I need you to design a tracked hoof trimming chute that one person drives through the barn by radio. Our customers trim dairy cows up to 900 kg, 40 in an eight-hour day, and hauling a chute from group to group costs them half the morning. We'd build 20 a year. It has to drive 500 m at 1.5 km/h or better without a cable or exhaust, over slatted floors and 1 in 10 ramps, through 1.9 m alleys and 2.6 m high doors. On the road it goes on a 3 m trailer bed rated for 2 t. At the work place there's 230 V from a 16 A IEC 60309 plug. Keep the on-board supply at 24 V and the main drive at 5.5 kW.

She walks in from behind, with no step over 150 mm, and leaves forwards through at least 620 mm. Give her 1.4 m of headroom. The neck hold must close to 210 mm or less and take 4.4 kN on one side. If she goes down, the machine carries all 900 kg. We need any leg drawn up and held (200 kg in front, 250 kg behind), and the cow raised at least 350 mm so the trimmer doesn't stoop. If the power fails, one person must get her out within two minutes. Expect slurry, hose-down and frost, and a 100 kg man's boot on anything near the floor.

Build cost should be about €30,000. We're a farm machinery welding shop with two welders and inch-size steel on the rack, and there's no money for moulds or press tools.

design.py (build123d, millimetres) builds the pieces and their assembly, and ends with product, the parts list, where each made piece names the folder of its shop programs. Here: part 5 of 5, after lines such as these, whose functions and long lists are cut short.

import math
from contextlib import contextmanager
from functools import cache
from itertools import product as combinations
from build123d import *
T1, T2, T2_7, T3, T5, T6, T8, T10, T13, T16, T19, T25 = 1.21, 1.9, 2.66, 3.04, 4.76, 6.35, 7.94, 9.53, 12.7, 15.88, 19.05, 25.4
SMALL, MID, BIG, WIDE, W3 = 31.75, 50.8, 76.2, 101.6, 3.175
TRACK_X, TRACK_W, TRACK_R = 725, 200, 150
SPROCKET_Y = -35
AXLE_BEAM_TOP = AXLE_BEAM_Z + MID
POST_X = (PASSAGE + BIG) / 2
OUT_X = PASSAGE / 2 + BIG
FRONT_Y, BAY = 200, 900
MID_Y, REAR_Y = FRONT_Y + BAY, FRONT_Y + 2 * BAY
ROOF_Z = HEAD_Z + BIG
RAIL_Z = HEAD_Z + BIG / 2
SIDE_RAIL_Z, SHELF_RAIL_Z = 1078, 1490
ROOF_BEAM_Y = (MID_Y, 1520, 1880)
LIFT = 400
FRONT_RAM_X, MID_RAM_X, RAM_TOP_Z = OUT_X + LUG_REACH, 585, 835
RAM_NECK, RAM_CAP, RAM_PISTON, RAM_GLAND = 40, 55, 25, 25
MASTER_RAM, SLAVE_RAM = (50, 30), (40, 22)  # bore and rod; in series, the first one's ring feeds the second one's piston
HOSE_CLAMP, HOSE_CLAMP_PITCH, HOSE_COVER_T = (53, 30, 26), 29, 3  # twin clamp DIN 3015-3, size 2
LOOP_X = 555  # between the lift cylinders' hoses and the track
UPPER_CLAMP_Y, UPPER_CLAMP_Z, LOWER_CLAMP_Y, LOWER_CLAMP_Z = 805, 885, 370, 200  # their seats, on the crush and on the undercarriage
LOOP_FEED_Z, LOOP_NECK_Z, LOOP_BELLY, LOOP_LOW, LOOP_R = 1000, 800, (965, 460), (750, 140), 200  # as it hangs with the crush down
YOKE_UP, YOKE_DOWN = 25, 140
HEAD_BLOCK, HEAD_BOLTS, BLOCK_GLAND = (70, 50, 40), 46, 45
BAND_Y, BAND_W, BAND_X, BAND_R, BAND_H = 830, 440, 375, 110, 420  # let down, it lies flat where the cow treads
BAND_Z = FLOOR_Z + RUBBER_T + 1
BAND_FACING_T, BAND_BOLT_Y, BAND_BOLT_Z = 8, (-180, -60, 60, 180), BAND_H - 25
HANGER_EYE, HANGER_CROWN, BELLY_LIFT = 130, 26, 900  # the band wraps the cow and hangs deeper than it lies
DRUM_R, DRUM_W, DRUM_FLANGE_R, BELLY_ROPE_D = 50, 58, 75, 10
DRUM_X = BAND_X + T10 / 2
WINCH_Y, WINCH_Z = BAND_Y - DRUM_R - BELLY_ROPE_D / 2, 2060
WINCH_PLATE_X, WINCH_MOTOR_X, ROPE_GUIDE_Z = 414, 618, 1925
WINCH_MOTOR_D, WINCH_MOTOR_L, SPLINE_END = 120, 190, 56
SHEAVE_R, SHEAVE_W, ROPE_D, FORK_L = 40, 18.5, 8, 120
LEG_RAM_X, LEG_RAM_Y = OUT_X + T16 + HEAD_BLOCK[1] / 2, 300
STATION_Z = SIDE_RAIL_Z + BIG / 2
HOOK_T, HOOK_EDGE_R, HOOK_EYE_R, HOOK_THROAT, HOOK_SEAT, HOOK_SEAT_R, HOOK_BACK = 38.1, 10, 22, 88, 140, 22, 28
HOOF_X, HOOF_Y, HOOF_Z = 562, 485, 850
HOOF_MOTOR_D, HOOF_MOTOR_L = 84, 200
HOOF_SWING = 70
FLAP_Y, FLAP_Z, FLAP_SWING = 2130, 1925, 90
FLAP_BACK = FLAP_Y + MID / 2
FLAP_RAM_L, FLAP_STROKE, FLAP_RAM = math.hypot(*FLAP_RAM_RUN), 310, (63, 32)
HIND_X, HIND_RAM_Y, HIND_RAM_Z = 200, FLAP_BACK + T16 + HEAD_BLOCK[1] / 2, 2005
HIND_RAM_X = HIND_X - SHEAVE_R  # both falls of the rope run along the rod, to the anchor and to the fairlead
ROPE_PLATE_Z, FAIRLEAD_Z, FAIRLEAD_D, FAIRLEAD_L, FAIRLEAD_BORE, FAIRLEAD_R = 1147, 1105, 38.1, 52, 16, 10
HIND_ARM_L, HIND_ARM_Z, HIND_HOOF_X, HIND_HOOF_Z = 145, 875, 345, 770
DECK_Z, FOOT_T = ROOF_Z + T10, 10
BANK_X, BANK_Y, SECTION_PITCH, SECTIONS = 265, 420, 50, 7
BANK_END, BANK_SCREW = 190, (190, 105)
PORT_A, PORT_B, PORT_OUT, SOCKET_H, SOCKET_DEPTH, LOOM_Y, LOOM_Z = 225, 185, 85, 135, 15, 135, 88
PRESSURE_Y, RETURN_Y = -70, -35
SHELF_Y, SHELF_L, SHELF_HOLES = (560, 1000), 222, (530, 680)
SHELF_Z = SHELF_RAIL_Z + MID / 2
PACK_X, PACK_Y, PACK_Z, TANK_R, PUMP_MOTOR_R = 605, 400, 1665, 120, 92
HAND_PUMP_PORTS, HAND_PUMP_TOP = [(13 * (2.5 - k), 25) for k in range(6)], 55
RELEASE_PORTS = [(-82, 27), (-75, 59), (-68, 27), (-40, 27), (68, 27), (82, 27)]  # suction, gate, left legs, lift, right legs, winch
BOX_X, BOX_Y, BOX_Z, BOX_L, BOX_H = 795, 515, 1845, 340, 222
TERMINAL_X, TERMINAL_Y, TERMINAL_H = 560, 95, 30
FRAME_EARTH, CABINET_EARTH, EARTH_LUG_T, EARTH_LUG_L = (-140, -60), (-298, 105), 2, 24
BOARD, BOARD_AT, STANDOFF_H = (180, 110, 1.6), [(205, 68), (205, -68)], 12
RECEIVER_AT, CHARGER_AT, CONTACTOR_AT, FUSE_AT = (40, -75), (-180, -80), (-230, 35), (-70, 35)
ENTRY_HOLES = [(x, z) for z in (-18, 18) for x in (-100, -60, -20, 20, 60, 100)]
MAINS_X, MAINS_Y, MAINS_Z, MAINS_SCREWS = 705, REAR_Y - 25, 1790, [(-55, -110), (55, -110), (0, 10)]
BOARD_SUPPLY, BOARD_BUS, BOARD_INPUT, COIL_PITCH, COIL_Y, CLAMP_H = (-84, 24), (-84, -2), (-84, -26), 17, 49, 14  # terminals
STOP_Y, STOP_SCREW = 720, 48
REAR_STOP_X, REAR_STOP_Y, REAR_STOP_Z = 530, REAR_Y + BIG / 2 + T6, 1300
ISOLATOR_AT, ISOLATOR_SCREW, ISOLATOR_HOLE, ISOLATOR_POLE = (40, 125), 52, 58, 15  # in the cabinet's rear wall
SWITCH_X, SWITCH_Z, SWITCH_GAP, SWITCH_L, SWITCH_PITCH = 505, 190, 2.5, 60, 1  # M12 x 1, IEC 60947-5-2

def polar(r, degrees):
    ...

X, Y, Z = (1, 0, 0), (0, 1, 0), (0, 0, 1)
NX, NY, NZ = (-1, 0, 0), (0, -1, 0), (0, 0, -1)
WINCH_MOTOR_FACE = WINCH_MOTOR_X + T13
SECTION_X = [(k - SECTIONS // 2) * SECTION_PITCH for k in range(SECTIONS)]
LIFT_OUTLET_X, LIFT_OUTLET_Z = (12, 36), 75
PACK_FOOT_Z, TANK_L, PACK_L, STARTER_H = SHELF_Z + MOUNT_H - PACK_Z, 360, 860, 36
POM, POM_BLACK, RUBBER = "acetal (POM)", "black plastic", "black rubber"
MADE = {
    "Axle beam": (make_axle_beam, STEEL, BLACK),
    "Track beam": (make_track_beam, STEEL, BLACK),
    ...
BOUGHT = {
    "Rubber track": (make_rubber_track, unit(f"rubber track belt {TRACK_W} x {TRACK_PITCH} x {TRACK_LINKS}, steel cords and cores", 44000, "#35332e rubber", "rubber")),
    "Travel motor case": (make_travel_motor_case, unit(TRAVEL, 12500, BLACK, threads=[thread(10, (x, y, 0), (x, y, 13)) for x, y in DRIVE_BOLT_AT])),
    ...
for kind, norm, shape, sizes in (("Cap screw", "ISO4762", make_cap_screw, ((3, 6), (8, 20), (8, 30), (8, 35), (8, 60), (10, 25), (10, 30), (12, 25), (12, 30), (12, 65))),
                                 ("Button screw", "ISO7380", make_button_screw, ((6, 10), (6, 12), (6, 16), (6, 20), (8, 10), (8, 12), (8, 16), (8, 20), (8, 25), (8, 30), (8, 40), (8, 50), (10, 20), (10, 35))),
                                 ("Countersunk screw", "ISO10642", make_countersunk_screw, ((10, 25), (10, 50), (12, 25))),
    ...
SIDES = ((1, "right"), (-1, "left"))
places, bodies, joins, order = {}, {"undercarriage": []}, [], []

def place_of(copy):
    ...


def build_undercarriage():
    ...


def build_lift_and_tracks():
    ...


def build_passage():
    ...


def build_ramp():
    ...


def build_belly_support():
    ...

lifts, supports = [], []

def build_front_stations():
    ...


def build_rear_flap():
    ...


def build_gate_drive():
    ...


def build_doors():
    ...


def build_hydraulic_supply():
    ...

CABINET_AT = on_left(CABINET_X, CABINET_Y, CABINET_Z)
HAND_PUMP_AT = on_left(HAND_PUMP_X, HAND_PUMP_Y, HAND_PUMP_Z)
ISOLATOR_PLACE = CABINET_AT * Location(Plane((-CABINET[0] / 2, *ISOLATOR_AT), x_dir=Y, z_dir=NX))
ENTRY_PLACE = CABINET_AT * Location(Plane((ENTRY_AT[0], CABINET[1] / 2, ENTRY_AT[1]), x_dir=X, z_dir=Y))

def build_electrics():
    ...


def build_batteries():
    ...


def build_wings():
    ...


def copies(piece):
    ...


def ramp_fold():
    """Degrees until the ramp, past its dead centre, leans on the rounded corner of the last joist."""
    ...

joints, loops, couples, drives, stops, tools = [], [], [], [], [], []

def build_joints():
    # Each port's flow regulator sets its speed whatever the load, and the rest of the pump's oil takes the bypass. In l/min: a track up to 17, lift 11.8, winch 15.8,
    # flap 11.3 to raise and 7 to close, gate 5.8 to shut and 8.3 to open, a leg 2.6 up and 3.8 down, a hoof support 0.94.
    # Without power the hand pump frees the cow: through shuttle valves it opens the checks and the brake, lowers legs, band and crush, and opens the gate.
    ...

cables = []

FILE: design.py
def build_ropes():
    # HMPE core in a polyester cover: 8 mm breaks at 35 kN and 10 mm at 54 kN, a knot at 40% of that
    # each rope ends in a spliced eye or a knot, which is left off
    for s, _ in SIDES:
        cables.append({"d": BELLY_ROPE_D, "finish": "#9fb6d8 fabric", "through": [
            *[["crush", [s * DRUM_X, BAND_Y, z], NZ] for z in (WINCH_Z, ROPE_GUIDE_Z)], ["belly band", [s * DRUM_X, BAND_Y, BAND_Z + BAND_BOLT_Z + HANGER_EYE + HANGER_CROWN], NZ]]})
    for name, on, sheave, across, hook_z, *_ in lifts:
        fall = lambda side, z: [*tuple(sheave + across * (side * SHEAVE_R))[:2], z]
        anchor, guide = (ROPE_PLATE_Z - T13 / 2, [[on, fall(1, FAIRLEAD_Z), NZ]]) if on == "flap" else (STATION_Z, [])
        over = [[f"{name} rod", list(sheave + (across * c + Vector(Z) * s) * SHEAVE_R), list(across * s - Vector(Z) * c)] for c, s in (polar(1, a) for a in range(180, -1, -45))]
        cables.append({"d": ROPE_D, "finish": "white fabric", "through": [[on, fall(-1, anchor), Z], *over, *guide, [f"{name} hook", fall(1, hook_z + HOOK_EYE_R), NZ]]})


HOSE_D, MAIN_HOSE_D, RELEASE_HOSE_D, POWER_D, LOOM_D, LEAD_D, MAINS_D, EARTH_D, PAIR_D = 12, 18, 8, 15, 12, 6, 9, 3.6, 2.5
DROP_X = OUT_X + 12  # hoses and leads run down outside the frame
HOSE_GAP, OVER_BEAMS = 16, ROOF_Z + 20


def lay(d, finish, *legs):
    """A line along the corners of each (body, corners), bent to 3.2 diameters or to a corner's own radius (x, y, z, r); from one body to the next it hangs free."""
    through = []
    for body, corners in legs:
        points, radii = [Vector(tuple(c)[:3]) for c in corners], [(*c, 3.2 * d)[3] for c in corners]
        ways = [(b - a).normalized() for a, b in zip(points, points[1:])]
        marks = [(points[0], ways[0])]
        for corner, r, before, after in zip(points[1:], radii[1:], ways, ways[1:]):
            back = r * math.tan(math.radians(before.get_angle(after)) / 2)
            marks += [(corner - before * back, before), (corner + after * back, after)]
        through += [[body, [round(v, 1) for v in p], [round(v, 3) for v in way]] for p, way in marks + [(points[-1], ways[-1])]]
    cables.append({"d": d, "finish": finish, "through": through})


def hose(s, *legs, d=HOSE_D):
    lay(d, RUBBER, *[(body, [(s * x, *rest) for x, *rest in corners]) for body, corners in legs])


def build_hoses():
    # two hoses, EN 857 1SC DN6 for 225 bar (2SC DN10 to the tracks), from each valve section
    # but for the clamps of the track hoses' loops, the clips and ties that hold hoses and leads along the frame are left off
    start, head_top = BANK_Y + PORT_OUT, HEAD_BLOCK[2] / 2 + 15
    for s, _ in SIDES:
        users = ("hind leg", "hind support", "track", "front support", "winch", "front leg") if s > 0 else ("hind leg", "hind support", "flap", "track", "front support", "front leg")
        at = dict(zip(users, (BANK_X + x for x in SECTION_X if x)))
        for end, z in ((1, DECK_Z + PORT_A), (-1, DECK_Z + PORT_B)):
            out = lambda user, y: [(at[user], start, z), (at[user], y, z)]
            half = end * HOSE_GAP / 2

            y = LEG_RAM_Y - 12 * end
            hose(s, ("crush", [*out("front leg", start + 42), (LEG_RAM_X, start + 42, z), (LEG_RAM_X, y, z), (LEG_RAM_X, y, RAIL_Z + head_top)]))

            y, port_y, port_z = 893 + half, HOOF_Y + T13 + HOOF_MOTOR_L - 40, HOOF_Z - 15 * end
            hose(s, ("crush", [*out("front support", y), (DROP_X, y, z), (DROP_X, y, port_z), (660, y, port_z), (660, port_y, port_z), (HOOF_X + 50, port_y, port_z)]))

            # the service loop is held only by the clamp under the side rail and the clamp behind the front axle beam; all between them hangs free,
            # and its belly draws in as the crush rises, so that it is still slack at full lift
            y, drop, x, chassis_x = MID_Y + 78 + 11 * end, DROP_X + 3, LOOP_X + end * HOSE_CLAMP_PITCH / 2, 640 + 10 * end
            upper_y, lower_z, mouth, stagger = UPPER_CLAMP_Y + HOSE_CLAMP[2] / 2, LOWER_CLAMP_Z + HOSE_CLAMP[2] / 2, HOSE_CLAMP[1] / 2, 4 * end
            loop = [(x, upper_y, LOOP_NECK_Z, LOOP_R), (x, *LOOP_BELLY, LOOP_R), (x, LOOP_BELLY[0], LOOP_LOW[1], LOOP_R), (x, *LOOP_LOW)]
            hose(s, ("crush", [*out("track", y), (drop, y, z), (drop, y, 1120), (x, y - 70, LOOP_FEED_Z), (x, upper_y, LOOP_FEED_Z, LOOP_FEED_Z - UPPER_CLAMP_Z - mouth), *loop]),
                 ("undercarriage", [(x, LOWER_CLAMP_Y + mouth, lower_z), (x, 325 + stagger, lower_z), (chassis_x, 230 + stagger, lower_z), (chassis_x, 150, lower_z), (chassis_x, 80, TRACK_R),
                                    (chassis_x, SPROCKET_Y + 62, TRACK_R)]), d=MAIN_HOSE_D)

            x, over = HIND_RAM_X - 12 * end, lambda x: [(x, 1440, OVER_BEAMS), (x, ROOF_BEAM_Y[1], OVER_BEAMS)]
            hose(s, ("crush", [*out("hind leg", 1250), *over(x)]), ("flap", [(x, HIND_RAM_Y, HIND_RAM_Z + 70), (x, HIND_RAM_Y, HIND_RAM_Z + head_top)]))

            x, y, port_x, port_y = 300 + half, FLAP_BACK + 20, HIND_HOOF_X - 42, FLAP_BACK + HIND_ARM_L - HOOF_MOTOR_L + 40 + 12 * end
            hose(s, ("crush", [*out("hind support", 1250), *over(x - 40)]),
                 ("flap", [(x, y, 1985), (x, y, 1000), (port_x, port_y, 880), (port_x, port_y, HIND_HOOF_Z + 30)]))

            if s > 0:
                x, y = WINCH_MOTOR_FACE + WINCH_MOTOR_L - 40 + 12 * end, WINCH_Y + WINCH_MOTOR_D / 2 + 30
                hose(s, ("crush", [*out("winch", 665), (x, 665, z), (x, y, z), (x, y, WINCH_Z + 30)]))
            else:
                port = place_of("Flap cylinder barrel-1") * Pos(20 * end, FLAP_RAM[0] / 2 + 21, 175 - RAM_CAP - FLAP_STROKE - RAM_PISTON - RAM_GLAND)
                # the barrel swings a few degrees, and these two hoses give with it
                lay(HOSE_D, RUBBER, ("crush", [*[(-x, y, z) for x, y, z in out("flap", 1100)], (port.position.X, 1330, z), (port * Pos(0, 0, 120)).position, port.position]))

        # the master's piston side is fed, its ring side feeds the slave, and the slave's ring side returns
        outlet, block_z = (BANK_Y + 96, DECK_Z + LIFT_OUTLET_Z), RAM_TOP_Z - RAM_CAP - LIFT - RAM_PISTON - RAM_GLAND + 115
        master, slave = MID_Y - MASTER_RAM[0] / 2 - 23, FRONT_Y + SLAVE_RAM[0] / 2 + 23
        down = lambda x, y, z: [(x, *outlet), (x, 600, outlet[1]), (x, 700, 2015), (x, y, 2015), (DROP_X, y, 2015), (DROP_X, y, z)]
        link_x, back_x, link_z, back_z = FRONT_RAM_X - 15, FRONT_RAM_X + 15, 350, 320  # under the front hook's path
        hose(s, ("crush", [*down(LIFT_OUTLET_X[0], 946, 700), (DROP_X, master - 10, 600), (DROP_X, master, block_z + 40), (MID_RAM_X - 28, master, block_z + 40)]))
        hose(s, ("crush", [(MID_RAM_X - 15, master, block_z), (MID_RAM_X - 15, master, 400), (link_x, 1010, link_z), (link_x, slave, link_z), (link_x, slave, block_z)]))
        hose(s, ("crush", [*down(LIFT_OUTLET_X[1], 930, back_z), (DROP_X, 500, back_z), (back_x, 400, back_z), (back_x, slave, back_z), (back_x, slave, block_z)]))
    hose(1, ("crush", [(0, BANK_Y + 90, DECK_Z + 30), (0, MID_Y - 25, DECK_Z + 30)]))

    # the hand pump's suction line and its five release lines, DN4, to the banks' inner end plates and the lift valve
    for (port, depth), (x, height) in zip(HAND_PUMP_PORTS, RELEASE_PORTS):
        foot, z = (HAND_PUMP_AT * Pos(port, HAND_PUMP_TOP, depth)).position, DECK_Z + height
        lay(RELEASE_HOSE_D, RUBBER, ("crush", [foot, (foot.X, foot.Y, z), (x, foot.Y, z), (x, BANK_Y + (90 if abs(x) < 50 else 88), z)]))

    # pressure and return, DN10, between the power pack and the first bank
    for x, y, z in ((PACK_X - 25, BANK_Y - PRESSURE_Y, 2235), (PACK_X + 25, BANK_Y - RETURN_Y, 2258)):
        port_y, inlet_x = PACK_Y + TANK_L + 45, BANK_X - BANK_END
        lay(MAIN_HOSE_D, RUBBER, ("crush", [(x, port_y, PACK_Z + 130), (x, port_y, 1855), (x, 925, 1855), (x, 925, z), (inlet_x, 925, z), (inlet_x, y, z), (inlet_x, y, DECK_Z + SOCKET_H + SOCKET_DEPTH)]))


def in_cabinet(x, y, z):
    return tuple((CABINET_AT * Pos(x, y, z)).position)


def entry(row, k, top, low=1800):
    """Down through one of the twelve grommets: row 0 lies next to the frame, k counts from the front."""
    x, y, _ = (ENTRY_PLACE * Pos(*ENTRY_HOLES[11 - 6 * row - k])).position
    return [(x, y, top), (x, y, low)]


def to_board(board, at, depth):
    x, y = BOARD_AT[board][0] + at[0], BOARD_AT[board][1] + at[1]
    return [in_cabinet(x, y, depth), in_cabinet(x, y, STANDOFF_H + BOARD[2] + CLAMP_H)]

def build_wiring():
    red, orange = "#c8321e rubber", "#e0661c rubber"
    wire = lambda d, finish, *corners: lay(d, finish, ("crush", corners))
    top, plus_y, minus_y = BOX_Z + BOX_H + TERMINAL_H, BOX_Y - TERMINAL_Y, BOX_Y + TERMINAL_Y
    motor_y, motor_top = PACK_Y + PACK_L - 100, PACK_Z + PUMP_MOTOR_R + STARTER_H + 20
    fuse = lambda x, y, z=48: in_cabinet(FUSE_AT[0] + x, FUSE_AT[1] + y, T2_7 + z)
    contactor = lambda x, y, z=88: in_cabinet(CONTACTOR_AT[0] + x, CONTACTOR_AT[1] + y, T2_7 + z)
    charger = lambda x, y, z: in_cabinet(CHARGER_AT[0] + x, CHARGER_AT[1] + y, T2_7 + z)
    receiver = lambda x, y, z: in_cabinet(RECEIVER_AT[0] + x, RECEIVER_AT[1] + y, T2_7 + z)

    # the pump's circuit
    for finish, y, high, across in ((red, plus_y, 2285, 600), (RUBBER, minus_y, 2240, 630)):
        half = [(TERMINAL_X - 8, y, top), (TERMINAL_X - 8, y, high), (450, across, high), (450, across, DECK_Z + 9)]
        wire(POWER_D, finish, *half, *[(-x, y, z) for x, y, z in reversed(half)])
    pole = lambda side, run: (ISOLATOR_PLACE * Pos(side * ISOLATOR_POLE, 0, -30 - run)).position
    wire(POWER_D, red, (-TERMINAL_X - 8, plus_y, top), (-TERMINAL_X - 8, plus_y, 2220), (-590, 640, 2250), *entry(0, 0, 2220, 1775), pole(1, 130), pole(1, 0))
    wire(POWER_D, red, pole(-1, 0), pole(-1, 120), fuse(20, 0, 125), fuse(20, 0, 52))
    wire(POWER_D, red, fuse(-29, 0), fuse(-50, 0), contactor(60, 0), contactor(29, 0))
    wire(POWER_D, red, (PACK_X - 25, motor_y, motor_top), (PACK_X - 25, motor_y, 2215), (PACK_X - 25, 980, 2215), *entry(1, 5, 2215, 1810), contactor(-20, 55), contactor(-20, 9))
    wire(POWER_D, RUBBER, (TERMINAL_X + 8, minus_y, top), (TERMINAL_X + 8, minus_y, 2262), (700, 720, 2262), (700, 1040, 2180), (PACK_X + 25, motor_y, 2100), (PACK_X + 25, motor_y, motor_top))

    # charging
    wire(MAINS_D, orange, (MAINS_X - 65, MAINS_Y - 45, MAINS_Z + 162), (MAINS_X - 65, MAINS_Y - 45, 1995), (POST_X, MAINS_Y - 45, 1995), (POST_X, 1235, 1985), (-650, 1235, 1985), (-650, 940, 1985),
         *entry(1, 4, 1950), charger(-30, 130, 135), charger(-30, 0, 135), charger(-30, 0, 75))
    wire(MAINS_D, red, charger(90, 58, 50), fuse(-20, -9))
    wire(MAINS_D, RUBBER, (-TERMINAL_X - 8, minus_y, top), (-TERMINAL_X - 8, minus_y, 2180), (-700, 760, 2180), *entry(1, 3, 2100), charger(10, 130, 135), charger(10, 30, 135), charger(10, 30, 75))

    # protective earth
    (lug_x, lug_z), (cabinet_x, cabinet_y) = (MAINS_X + FRAME_EARTH[0], MAINS_Z + FRAME_EARTH[1] - EARTH_LUG_L), CABINET_EARTH
    lug_y, low = MAINS_Y + T6 + EARTH_D / 2, MAINS_Z - 215
    wire(EARTH_D, "#9bc02a plastic", (MAINS_X - 65, MAINS_Y - 20, MAINS_Z - 178), (MAINS_X - 65, MAINS_Y - 20, low), (lug_x, lug_y, low), (lug_x, lug_y, lug_z))
    wire(EARTH_D, "#9bc02a plastic", charger(-108, 40, 20), charger(cabinet_x - CHARGER_AT[0], 40, 20), in_cabinet(cabinet_x, 45, T2_7 + EARTH_D / 2), in_cabinet(cabinet_x, cabinet_y - EARTH_LUG_L, T2_7 + EARTH_D / 2))

    # control supply, stop circuit and bus
    wire(LEAD_D, red, fuse(40, -20, 20), fuse(40, -40, 20), receiver(-25, 70, 20), receiver(-25, 50, 20))
    wire(LEAD_D, RUBBER, charger(108, 5, 20), receiver(-36, 0, 20))
    for board in (0, 1):
        wire(MAINS_D, RUBBER, receiver(20, 25 - 50 * board, 45), receiver(20, 25 - 50 * board, 90), *to_board(board, BOARD_SUPPLY, 90))
        wire(LEAD_D, "violet plastic", receiver(0, 15 - 30 * board, 45), receiver(0, 15 - 30 * board, 115), *to_board(board, BOARD_BUS, 115))
    wire(LEAD_D, RUBBER, contactor(30, -30, 30), contactor(30, -52, 30), in_cabinet(-140, -10, 120), in_cabinet(60, -10, 135), *to_board(1, (-3.5 * COIL_PITCH, COIL_Y), 135))
    stop_top = SIDE_RAIL_Z + 34
    wire(LEAD_D, RUBBER, (-DROP_X, STOP_Y, stop_top), (-DROP_X, STOP_Y, 1872), *entry(0, 2, 1872), (-520, 860, 1775), receiver(-10, 178, 17), receiver(-10, 50, 17))
    wire(LEAD_D, RUBBER, (DROP_X, STOP_Y, stop_top), (DROP_X, STOP_Y, 1400), (DROP_X, 868, 1400), (DROP_X, 868, OVER_BEAMS - 8), (-540, 868, OVER_BEAMS - 8), *entry(1, 2, OVER_BEAMS - 8),
         (-613, 850, 1745), receiver(10, 110, 30), receiver(10, 50, 30))
    for s, _ in SIDES:
        x, y, flat, low = s * REAR_STOP_X, REAR_STOP_Y + 28, s * (OUT_X + LEAD_D / 2 + 0.3), SIDE_RAIL_Z + 26
        wire(LEAD_D, RUBBER, (x, y, REAR_STOP_Z + STOP_SCREW - 12), (x, y, 1590), (flat, REAR_STOP_Y, 1590), (flat, 1900, 1590), (flat, 1900, low), (flat, STOP_Y + STOP_SCREW - 12, low))
    wire(LEAD_D, RUBBER, (-535, WINCH_Y + 15, WINCH_Z + 30), (-535, WINCH_Y + 15, 2138), (-440, 868, 2138), (320, 868, 2138), (320, 640, 2100), (BANK_X + SECTION_X[5], 560, DECK_Z + 86),
         (BANK_X + SECTION_X[5], BANK_Y + 99, DECK_Z + 86))  # winch limit switch
    wire(LEAD_D, RUBBER, *entry(1, 0, 2000), receiver(-20, 150, 100), receiver(-20, 35, 100), receiver(-20, 35, 45))  # antenna
    wire(LEAD_D, RUBBER, (-SWITCH_X, MID_Y, AXLE_BEAM_TOP + SWITCH_GAP + SWITCH_L), (-SWITCH_X, MID_Y, 1872), *entry(0, 5, 1872, 1815), (-530, 1010, 1805), (-512, 950, 1805), (-512, 660, 1805),
         in_cabinet(90, 60, 50), *to_board(0, BOARD_INPUT, 50))

    # valve looms and lamps
    plug, breakout = (BANK_Y + LOOM_Y, DECK_Z + LOOM_Z), (COIL_PITCH / 2, COIL_Y)
    for board, (s, _) in enumerate(SIDES):
        y = 658 + 16 * board
        wire(LOOM_D, "grey plastic", (s * BANK_X, *plug), (s * BANK_X, 580, plug[1]), (s * BANK_X, y, 2120), (-520 - 130 * (1 - board), y + 30 * board, 2120), (-520 - 130 * (1 - board), 820, 2120), *entry(1 - board, 1, 2070, 1790),
             in_cabinet(-40, 90, 190 - 20 * board), *to_board(board, breakout, 190 - 20 * board))
        for at in [((column - 3.5) * COIL_PITCH, row * COIL_Y) for row in (1, -1) for column in range(1, 8)]:
            if at != breakout:
                wire(PAIR_D, "blue plastic", *[to_board(board, breakout, depth)[0] for depth in (28, 55)], *to_board(board, at, 55))
    wire(PAIR_D, "blue plastic", *[to_board(0, (-3.5 * COIL_PITCH, COIL_Y), depth)[0] for depth in (28, 58)], *to_board(0, (-3.5 * COIL_PITCH, -COIL_Y), 58))
    wire(LEAD_D, "grey plastic", (0, BANK_Y + 90, DECK_Z + 105), (0, 693, DECK_Z + 105), (-200, 693, 2100), (-500, 693, 2100), (-500, 900, 2100), *entry(0, 3, 2100, 1812),
         in_cabinet(-150, 140, 40), in_cabinet(90, 140, 40), *to_board(0, (-3.5 * COIL_PITCH, COIL_Y), 55))
    lamp_y, lamp_z, side_y = SHELF_Y[1] + 23, SHELF_Z - MID - 16, SHELF_Y[1] + 45
    rise = lambda s, x, drop, z, y=side_y: [(s * x, lamp_y, lamp_z), (s * x, y, lamp_z), (s * drop, y, lamp_z), (s * drop, y, z)]
    wire(LEAD_D, RUBBER, *rise(-1, 590, DROP_X + 5, 1862, side_y + 8), *entry(0, 4, 1866, 1790), in_cabinet(-180, 95, 160), in_cabinet(60, -110, 160), *to_board(1, (-3.5 * COIL_PITCH, -COIL_Y), 160))
    wire(LEAD_D, RUBBER, *rise(1, 560, DROP_X - 3, OVER_BEAMS - 8), *reversed(rise(-1, 560, DROP_X - 3, OVER_BEAMS - 8)))
    rear_y = ROOF_BEAM_Y[2] - BIG / 2 - 16
    wire(LEAD_D, RUBBER, (50, rear_y, RAIL_Z + 23), (50, rear_y, ROOF_Z + 8), (50, 1210, ROOF_Z + 8), (498, 1210, ROOF_Z + 8), (498, 1210, lamp_z), (650, 1210, lamp_z), (650, lamp_y, lamp_z))


if __name__ == "__main__":
    for build in (build_undercarriage, build_lift_and_tracks, build_passage, build_ramp, build_batteries, build_belly_support, build_front_stations, build_rear_flap, build_gate_drive, build_doors,
                  build_hydraulic_supply, build_electrics, build_wings, build_joints, build_ropes, build_hoses, build_wiring):
        build()
    assembly = Compound(children=[
        *copies("Axle beam"),  # Axle beam
        *copies("Track beam"),  # Track beam
        *copies("Inner cheek"),  # Inner cheek
        *copies("Outer cheek"),  # Outer cheek
        *copies("Axle keeper"),  # Axle keeper
        *copies("Adjuster tab"),  # Adjuster tab
        *copies("Guard stud"),  # Guard stud
        *copies("Track guard"),  # Track guard
        *copies("Sprocket"),  # Sprocket
        *copies("Track roller"),  # Track roller
        *copies("Roller axle"),  # Roller axle
        *copies("Idler"),  # Idler
        *copies("Idler axle"),  # Idler axle
        *copies("Nose arm"),  # Nose arm
        *copies("Tie socket"),  # Tie socket
        *copies("Cross rod"),  # Cross rod
        *copies("Motor hood"),  # Motor hood
        *copies("Hood side"),  # Hood side
        *copies("Lift leg"),  # Lift leg
        *copies("Leg guide"),  # Leg guide
        *copies("Short lug"),  # Short lug
        *copies("Long lug"),  # Long lug
        *copies("Clevis pin"),  # Clevis pin
        *copies("Sheave pin"),  # Sheave pin
        *copies("Lift post"),  # Lift post
        *copies("Rear post"),  # Rear post
        *copies("Floor rail"),  # Floor rail
        *copies("Floor joist"),  # Floor joist
        *copies("Sill"),  # Sill
        *copies("Header"),  # Header
        *copies("Top rail"),  # Top rail
        *copies("Roof beam"),  # Roof beam
        *copies("Side rail"),  # Side rail
        *copies("Brace"),  # Brace
        *copies("Floor plate"),  # Floor plate
        *copies("Mat strip"),  # Mat strip
        *copies("Ramp"),  # Ramp
        *copies("Ramp rib"),  # Ramp rib
        *copies("Ramp cleat"),  # Ramp cleat
        *copies("Batten"),  # Batten
        *copies("Side wall"),  # Side wall
        *copies("Wing"),  # Wing
        *copies("Wing skirt"),  # Wing skirt
        *copies("Skirt strip"),  # Skirt strip
        *copies("Wing bumper"),  # Wing bumper
        *copies("Pivot plate"),  # Pivot plate
        *copies("Lever pivot"),  # Lever pivot
        *copies("Pivot cap"),  # Pivot cap
        *copies("Gate lever"),  # Gate lever
        *copies("Clevis cheek"),  # Clevis cheek
        *copies("Clevis spacer"),  # Clevis spacer
        *copies("Gate link"),  # Gate link
        *copies("Link bush"),  # Link bush
        *copies("Yoke plate"),  # Yoke plate
        *copies("Yoke slider"),  # Yoke slider
        *copies("Mast"),  # Mast
        *copies("Yoke gib"),  # Yoke gib
        *copies("Door rod"),  # Door rod
        *copies("Rod standoff"),  # Rod standoff
        *copies("Guide rail"),  # Guide rail
        *copies("Backing plate"),  # Backing plate
        *copies("Backing arm"),  # Backing arm
        *copies("Backing pad"),  # Backing pad
        *copies("Door plate right"),  # Door plate right
        *copies("Door plate left"),  # Door plate left
        *copies("Neck bar"),  # Neck bar
        *copies("Door stile"),  # Door stile
        *copies("Door rail"),  # Door rail
        *copies("Slot bar"),  # Slot bar
        *copies("Edge trim"),  # Edge trim
        *copies("Red panel right"),  # Red panel right
        *copies("Red panel left"),  # Red panel left
        *copies("Door roller"),  # Door roller
        *copies("Foot roller"),  # Foot roller
        *copies("Roller stud"),  # Roller stud
        *copies("Foot pin"),  # Foot pin
        *copies("Door shoe"),  # Door shoe
        *copies("Winch plate"),  # Winch plate
        *copies("Winch shaft"),  # Winch shaft
        *copies("Winch drum"),  # Winch drum
        *copies("Rope guide"),  # Rope guide
        *copies("Winch arm"),  # Winch arm
        *copies("Winch motor plate"),  # Winch motor plate
        *copies("Belly band"),  # Belly band
        *copies("Band facing"),  # Band facing
        *copies("Band hanger"),  # Band hanger
        *copies("Band clamp"),  # Band clamp
        *copies("Ram pad"),  # Ram pad
        *copies("Pulley cheek"),  # Pulley cheek
        *copies("Pulley head"),  # Pulley head
        *copies("Sheave"),  # Sheave
        *copies("Leg hook"),  # Leg hook
        *copies("Station plate"),  # Station plate
        *copies("Station gusset"),  # Station gusset
        *copies("Stop pin"),  # Stop pin
        *copies("Tool tray"),  # Tool tray
        *copies("Leg rest"),  # Leg rest
        *copies("Hoof hub"),  # Hoof hub
        *copies("End washer"),  # End washer
        *copies("Hoof arm"),  # Hoof arm
        *copies("Hoof plate"),  # Hoof plate
        *copies("Flap bearing plate"),  # Flap bearing plate
        *copies("Flap top"),  # Flap top
        *copies("Flap side"),  # Flap side
        *copies("Flap bottom"),  # Flap bottom
        *copies("Flap rib"),  # Flap rib
        *copies("Flap shaft"),  # Flap shaft
        *copies("Flap lug"),  # Flap lug
        *copies("Flap crank"),  # Flap crank
        *copies("Hind ram post"),  # Hind ram post
        *copies("Rope plate"),  # Rope plate
        *copies("Fairlead"),  # Fairlead
        *copies("Hind arm"),  # Hind arm
        *copies("Hind motor plate"),  # Hind motor plate
        *copies("Leg bar"),  # Leg bar
        *copies("Rump pad"),  # Rump pad
        *copies("Valve deck"),  # Valve deck
        *copies("Shelf arm"),  # Shelf arm
        *copies("Pump bracket"),  # Pump bracket
        *copies("Pressure pipe"),  # Pressure pipe
        *copies("Return pipe"),  # Return pipe
        *copies("Lift pipe"),  # Lift pipe
        *copies("Gate pipe right"),  # Gate pipe right
        *copies("Gate pipe left"),  # Gate pipe left
        *copies("Battery box"),  # Battery box
        *copies("Battery lid"),  # Battery lid
        *copies("Cabinet"),  # Cabinet
        *copies("Cabinet lid"),  # Cabinet lid
        *copies("Cabinet seal"),  # Cabinet seal
        *copies("Valve board"),  # Valve board
        *copies("Mains bracket"),  # Mains bracket
        *copies("Switch tab"),  # Switch tab
        *copies("Stop bracket"),  # Stop bracket
        *copies("Rod seat"),  # Rod seat
        *copies("Mast pad"),  # Mast pad
        *copies("Hose bracket"),  # Hose bracket
        *copies("Hose tab"),  # Hose tab
        *copies("Rubber track"),  # Rubber track
        *copies("Travel motor case"),  # Travel motor case
        *copies("Travel motor drum"),  # Travel motor drum
        *copies("Roller bearing inner"),  # Roller bearing inner
        *copies("Roller bearing outer"),  # Roller bearing outer
        *copies("Idler bearing inner"),  # Idler bearing inner
        *copies("Idler bearing outer"),  # Idler bearing outer
        *copies("Door bearing inner"),  # Door bearing inner
        *copies("Door bearing outer"),  # Door bearing outer
        *copies("Roller seal"),  # Roller seal
        *copies("Idler seal"),  # Idler seal
        *copies("Master lift barrel"),  # Master lift barrel
        *copies("Master lift rod"),  # Master lift rod
        *copies("Slave lift barrel"),  # Slave lift barrel
        *copies("Slave lift rod"),  # Slave lift rod
        *copies("Flap cylinder barrel"),  # Flap cylinder barrel
        *copies("Flap cylinder rod"),  # Flap cylinder rod
        *copies("Gate cylinder barrel"),  # Gate cylinder barrel
        *copies("Gate cylinder rod"),  # Gate cylinder rod
        *copies("Front leg barrel"),  # Front leg barrel
        *copies("Front leg rod"),  # Front leg rod
        *copies("Hind leg barrel"),  # Hind leg barrel
        *copies("Hind leg rod"),  # Hind leg rod
        *copies("Hoof motor case"),  # Hoof motor case
        *copies("Hoof motor shaft"),  # Hoof motor shaft
        *copies("Winch motor case"),  # Winch motor case
        *copies("Winch motor shaft"),  # Winch motor shaft
        *copies("Gear coupling"),  # Gear coupling
        *copies("Limit switch case"),  # Limit switch case
        *copies("Limit switch spindle"),  # Limit switch spindle
        *copies("Flange unit housing"),  # Flange unit housing
        *copies("Flange unit ring"),  # Flange unit ring
        *copies("Flange bearing"),  # Flange bearing
        *copies("Shaft key"),  # Shaft key
        *copies("Circlip"),  # Circlip
        *copies("Shim pack"),  # Shim pack
        *copies("Floor mat"),  # Floor mat
        *copies("Valve bank"),  # Valve bank
        *copies("Lift valve"),  # Lift valve
        *copies("Hand pump"),  # Hand pump
        *copies("Accumulator"),  # Accumulator
        *copies("Oil tank"),  # Oil tank
        *copies("Pump motor"),  # Pump motor
        *copies("Rubber mount"),  # Rubber mount
        *copies("Hose clamp"),  # Hose clamp
        *copies("Hose clamp cover"),  # Hose clamp cover
        *copies("Battery"),  # Battery
        *copies("Radio receiver"),  # Radio receiver
        *copies("Charger"),  # Charger
        *copies("Contactor"),  # Contactor
        *copies("Battery isolator"),  # Battery isolator
        *copies("Main fuse"),  # Main fuse
        *copies("Cable entry"),  # Cable entry
        *copies("Work lamp"),  # Work lamp
        *copies("Stop button box"),  # Stop button box
        *copies("Stop button"),  # Stop button
        *copies("Mains box"),  # Mains box
        *copies("Lift switch"),  # Lift switch
        *copies("Standoff"),  # Standoff
        *copies("Earth lug"),  # Earth lug
        *copies("Washer M8"),  # Washer M8
        *copies("Washer M12"),  # Washer M12
        *copies("Wide washer M8"),  # Wide washer M8
        *copies("Spacer sleeve"),  # Spacer sleeve
        *copies("Rivet nut M6"),  # Rivet nut M6
        *copies("Rivet nut M8"),  # Rivet nut M8
        *copies("Lid rivet nut"),  # Lid rivet nut
        *copies("Switch nut"),  # Switch nut
        *copies("Jam nut"),  # Jam nut
        *copies("Lock nut M8"),  # Lock nut M8
        *copies("Lock nut M12"),  # Lock nut M12
        *copies("Cap screw M3x6"),  # Cap screw M3x6
        *copies("Cap screw M8x20"),  # Cap screw M8x20
        *copies("Cap screw M8x30"),  # Cap screw M8x30
        *copies("Cap screw M8x35"),  # Cap screw M8x35
        *copies("Cap screw M8x60"),  # Cap screw M8x60
        *copies("Cap screw M10x25"),  # Cap screw M10x25
        *copies("Cap screw M10x30"),  # Cap screw M10x30
        *copies("Cap screw M12x25"),  # Cap screw M12x25
        *copies("Cap screw M12x30"),  # Cap screw M12x30
        *copies("Cap screw M12x65"),  # Cap screw M12x65
        *copies("Button screw M6x10"),  # Button screw M6x10
        *copies("Button screw M6x12"),  # Button screw M6x12
        *copies("Button screw M6x16"),  # Button screw M6x16
        *copies("Button screw M6x20"),  # Button screw M6x20
        *copies("Button screw M8x10"),  # Button screw M8x10
        *copies("Button screw M8x12"),  # Button screw M8x12
        *copies("Button screw M8x16"),  # Button screw M8x16
        *copies("Button screw M8x20"),  # Button screw M8x20
        *copies("Button screw M8x25"),  # Button screw M8x25
        *copies("Button screw M8x30"),  # Button screw M8x30
        *copies("Button screw M8x40"),  # Button screw M8x40
        *copies("Button screw M8x50"),  # Button screw M8x50
        *copies("Button screw M10x20"),  # Button screw M10x20
        *copies("Button screw M10x35"),  # Button screw M10x35
        *copies("Countersunk screw M10x25"),  # Countersunk screw M10x25
        *copies("Countersunk screw M10x50"),  # Countersunk screw M10x50
        *copies("Countersunk screw M12x25"),  # Countersunk screw M12x25
        *copies("Hex bolt M8x16"),  # Hex bolt M8x16
        *copies("Hex bolt M8x20"),  # Hex bolt M8x20
        *copies("Hex bolt M12x50"),  # Hex bolt M12x50
        *copies("Hex bolt M12x100"),  # Hex bolt M12x100
        *copies("Set screw M8x8"),  # Set screw M8x8
        *copies("Set screw M8x12"),  # Set screw M8x12
    ])

    hooks = {f"{name} leg": stroke for name, *_, stroke, _, _ in lifts}
    plates_down, plates_up = ({name: angle - swung for name, _, _, _, _, _, swung, _, _ in supports} for angle in (HOOF_SWING, 0))
    product = {
        "name": "Tracked hoof trimming chute, a radio-driven cattle crush for the barn",
        "yearly": 20,
        "pieces": {**{name: {"folder": name.lower().replace(" ", "_"), "material": material, "finish": finish} for name, (_, material, finish) in MADE.items()},
                   **{name: bought for name, (_, bought) in BOUGHT.items()}},
        "bodies": bodies,
        "joins": joins,  # a pipe's "crimp" is a cutting ring under a union nut, which comes off again
        "joints": joints,
        "stops": stops,
        "loops": loops,
        "couples": couples,
        "drives": drives,
        "tools": tools,
        "rolls": {"along": NY, "wheels": [[f"{side} track", f"Sprocket-{k}"] for k, (_, side) in enumerate(SIDES, 1)]},
        # Rails: 25.6 V from two batteries in parallel (400 A together, 800 A for 30 s), a 250 A fuse in each, lockable isolator, main fuse 355 A, 70 mm2;
        #   control 25.6 V behind the isolator, 15 A fuse, through the receiver's stop relay, 2.5 mm2;
        #   5 V, 0.1 A on each board; mains 230 V, 16 A, 30 mA breaker, 3 x 1.5 mm2 with earth, to the charger (40 A, 10 mm2, 60 A fuse).
        # Earth, green and yellow 2.5 mm2: from the mains box to a screw of its own on the frame, and from the charger to one in the cabinet.
        # Pump motor, 270 A rated, 324 A at the relief, 350 A through its soft starter: 400 A contactor, red and black 70 mm2. Contactor coil, 0.5 A: board 2, output 1, two cores.
        # Right valve bank (right track, legs and supports, winch, ring side of the gate), 14 coils of 1.2 A: board 1, grey loom 18 x 0.75 mm2.
        # Left valve bank (left track, legs and supports, flap, piston side of the gate), 14 coils of 1.2 A: board 2, grey loom 18 x 0.75 mm2.
        # Lift valve, 2 coils of 1.2 A: board 1, outputs 1 and 9, grey lead. Three lamps, 1.5 A: board 2, output 9, two cores from lamp to lamp.
        # Track, winch and hoof support brakes are applied by springs and freed by oil pressure: they have no lead. No fan, no encoder: the operator works by eye.
        # Winch limit switch: one NC contact in series with each of the winch's two coils, four cores to their plugs.
        # Lift switch (travel only when lowered): board 1, input, three cores. Receiver to both boards: RS-485, violet leads.
        # Four stop buttons in series, 2 NC each, four cores to the receiver's stop relay: it cuts the control rail, so the contactor drops and all valves shut.
        "cables": cables,
        "order": order,  # a track, "wound" here, is levered over its wheels while the idler is slack
        "carries": [{"on": ["Floor mat-1"], "newtons": 8830}, {"on": ["Ramp-1"], "newtons": 6100}],
        "show": [{"move": {"ramp": ramp_fold(), **plates_down}, "seconds": 0.6},
                 {"move": {"roll": 700}, "seconds": 1},
                 {"move": {"ramp": 0, "gate": YOKE_DOWN, "flap": FLAP_SWING}, "seconds": 1},
                 {"move": {"gate": 0, "flap": 0}, "seconds": 1},
                 {"move": {"winch": 700, "lift": LIFT, **hooks}, "seconds": 1.4},
                 {"move": dict.fromkeys(hooks, 0), "seconds": 0.8},
                 {"move": plates_up, "seconds": 0.5}],
        "spec": {"grams": 1600000, "size": [1650, None, 2250], "volts": 24, "watts": 5500, "use": "outdoor, wet, vehicle",
                 "loads": [{"on": "Leg hook-3", "newtons": 2450, "way": NZ}, {"on": "Neck bar-1", "newtons": 4400, "way": NY}],
                 "flows": [{"of": "oil", "bar": bar, "bore": 9, **{end: [BANK_END + s * BANK_X, BANK_Y + y, DECK_Z + SOCKET_H + 5] for end, s in (("in", 1), ("out", -1))}}
                           for bar, y in ((180, PRESSURE_Y), (10, RETURN_Y))]},
    }
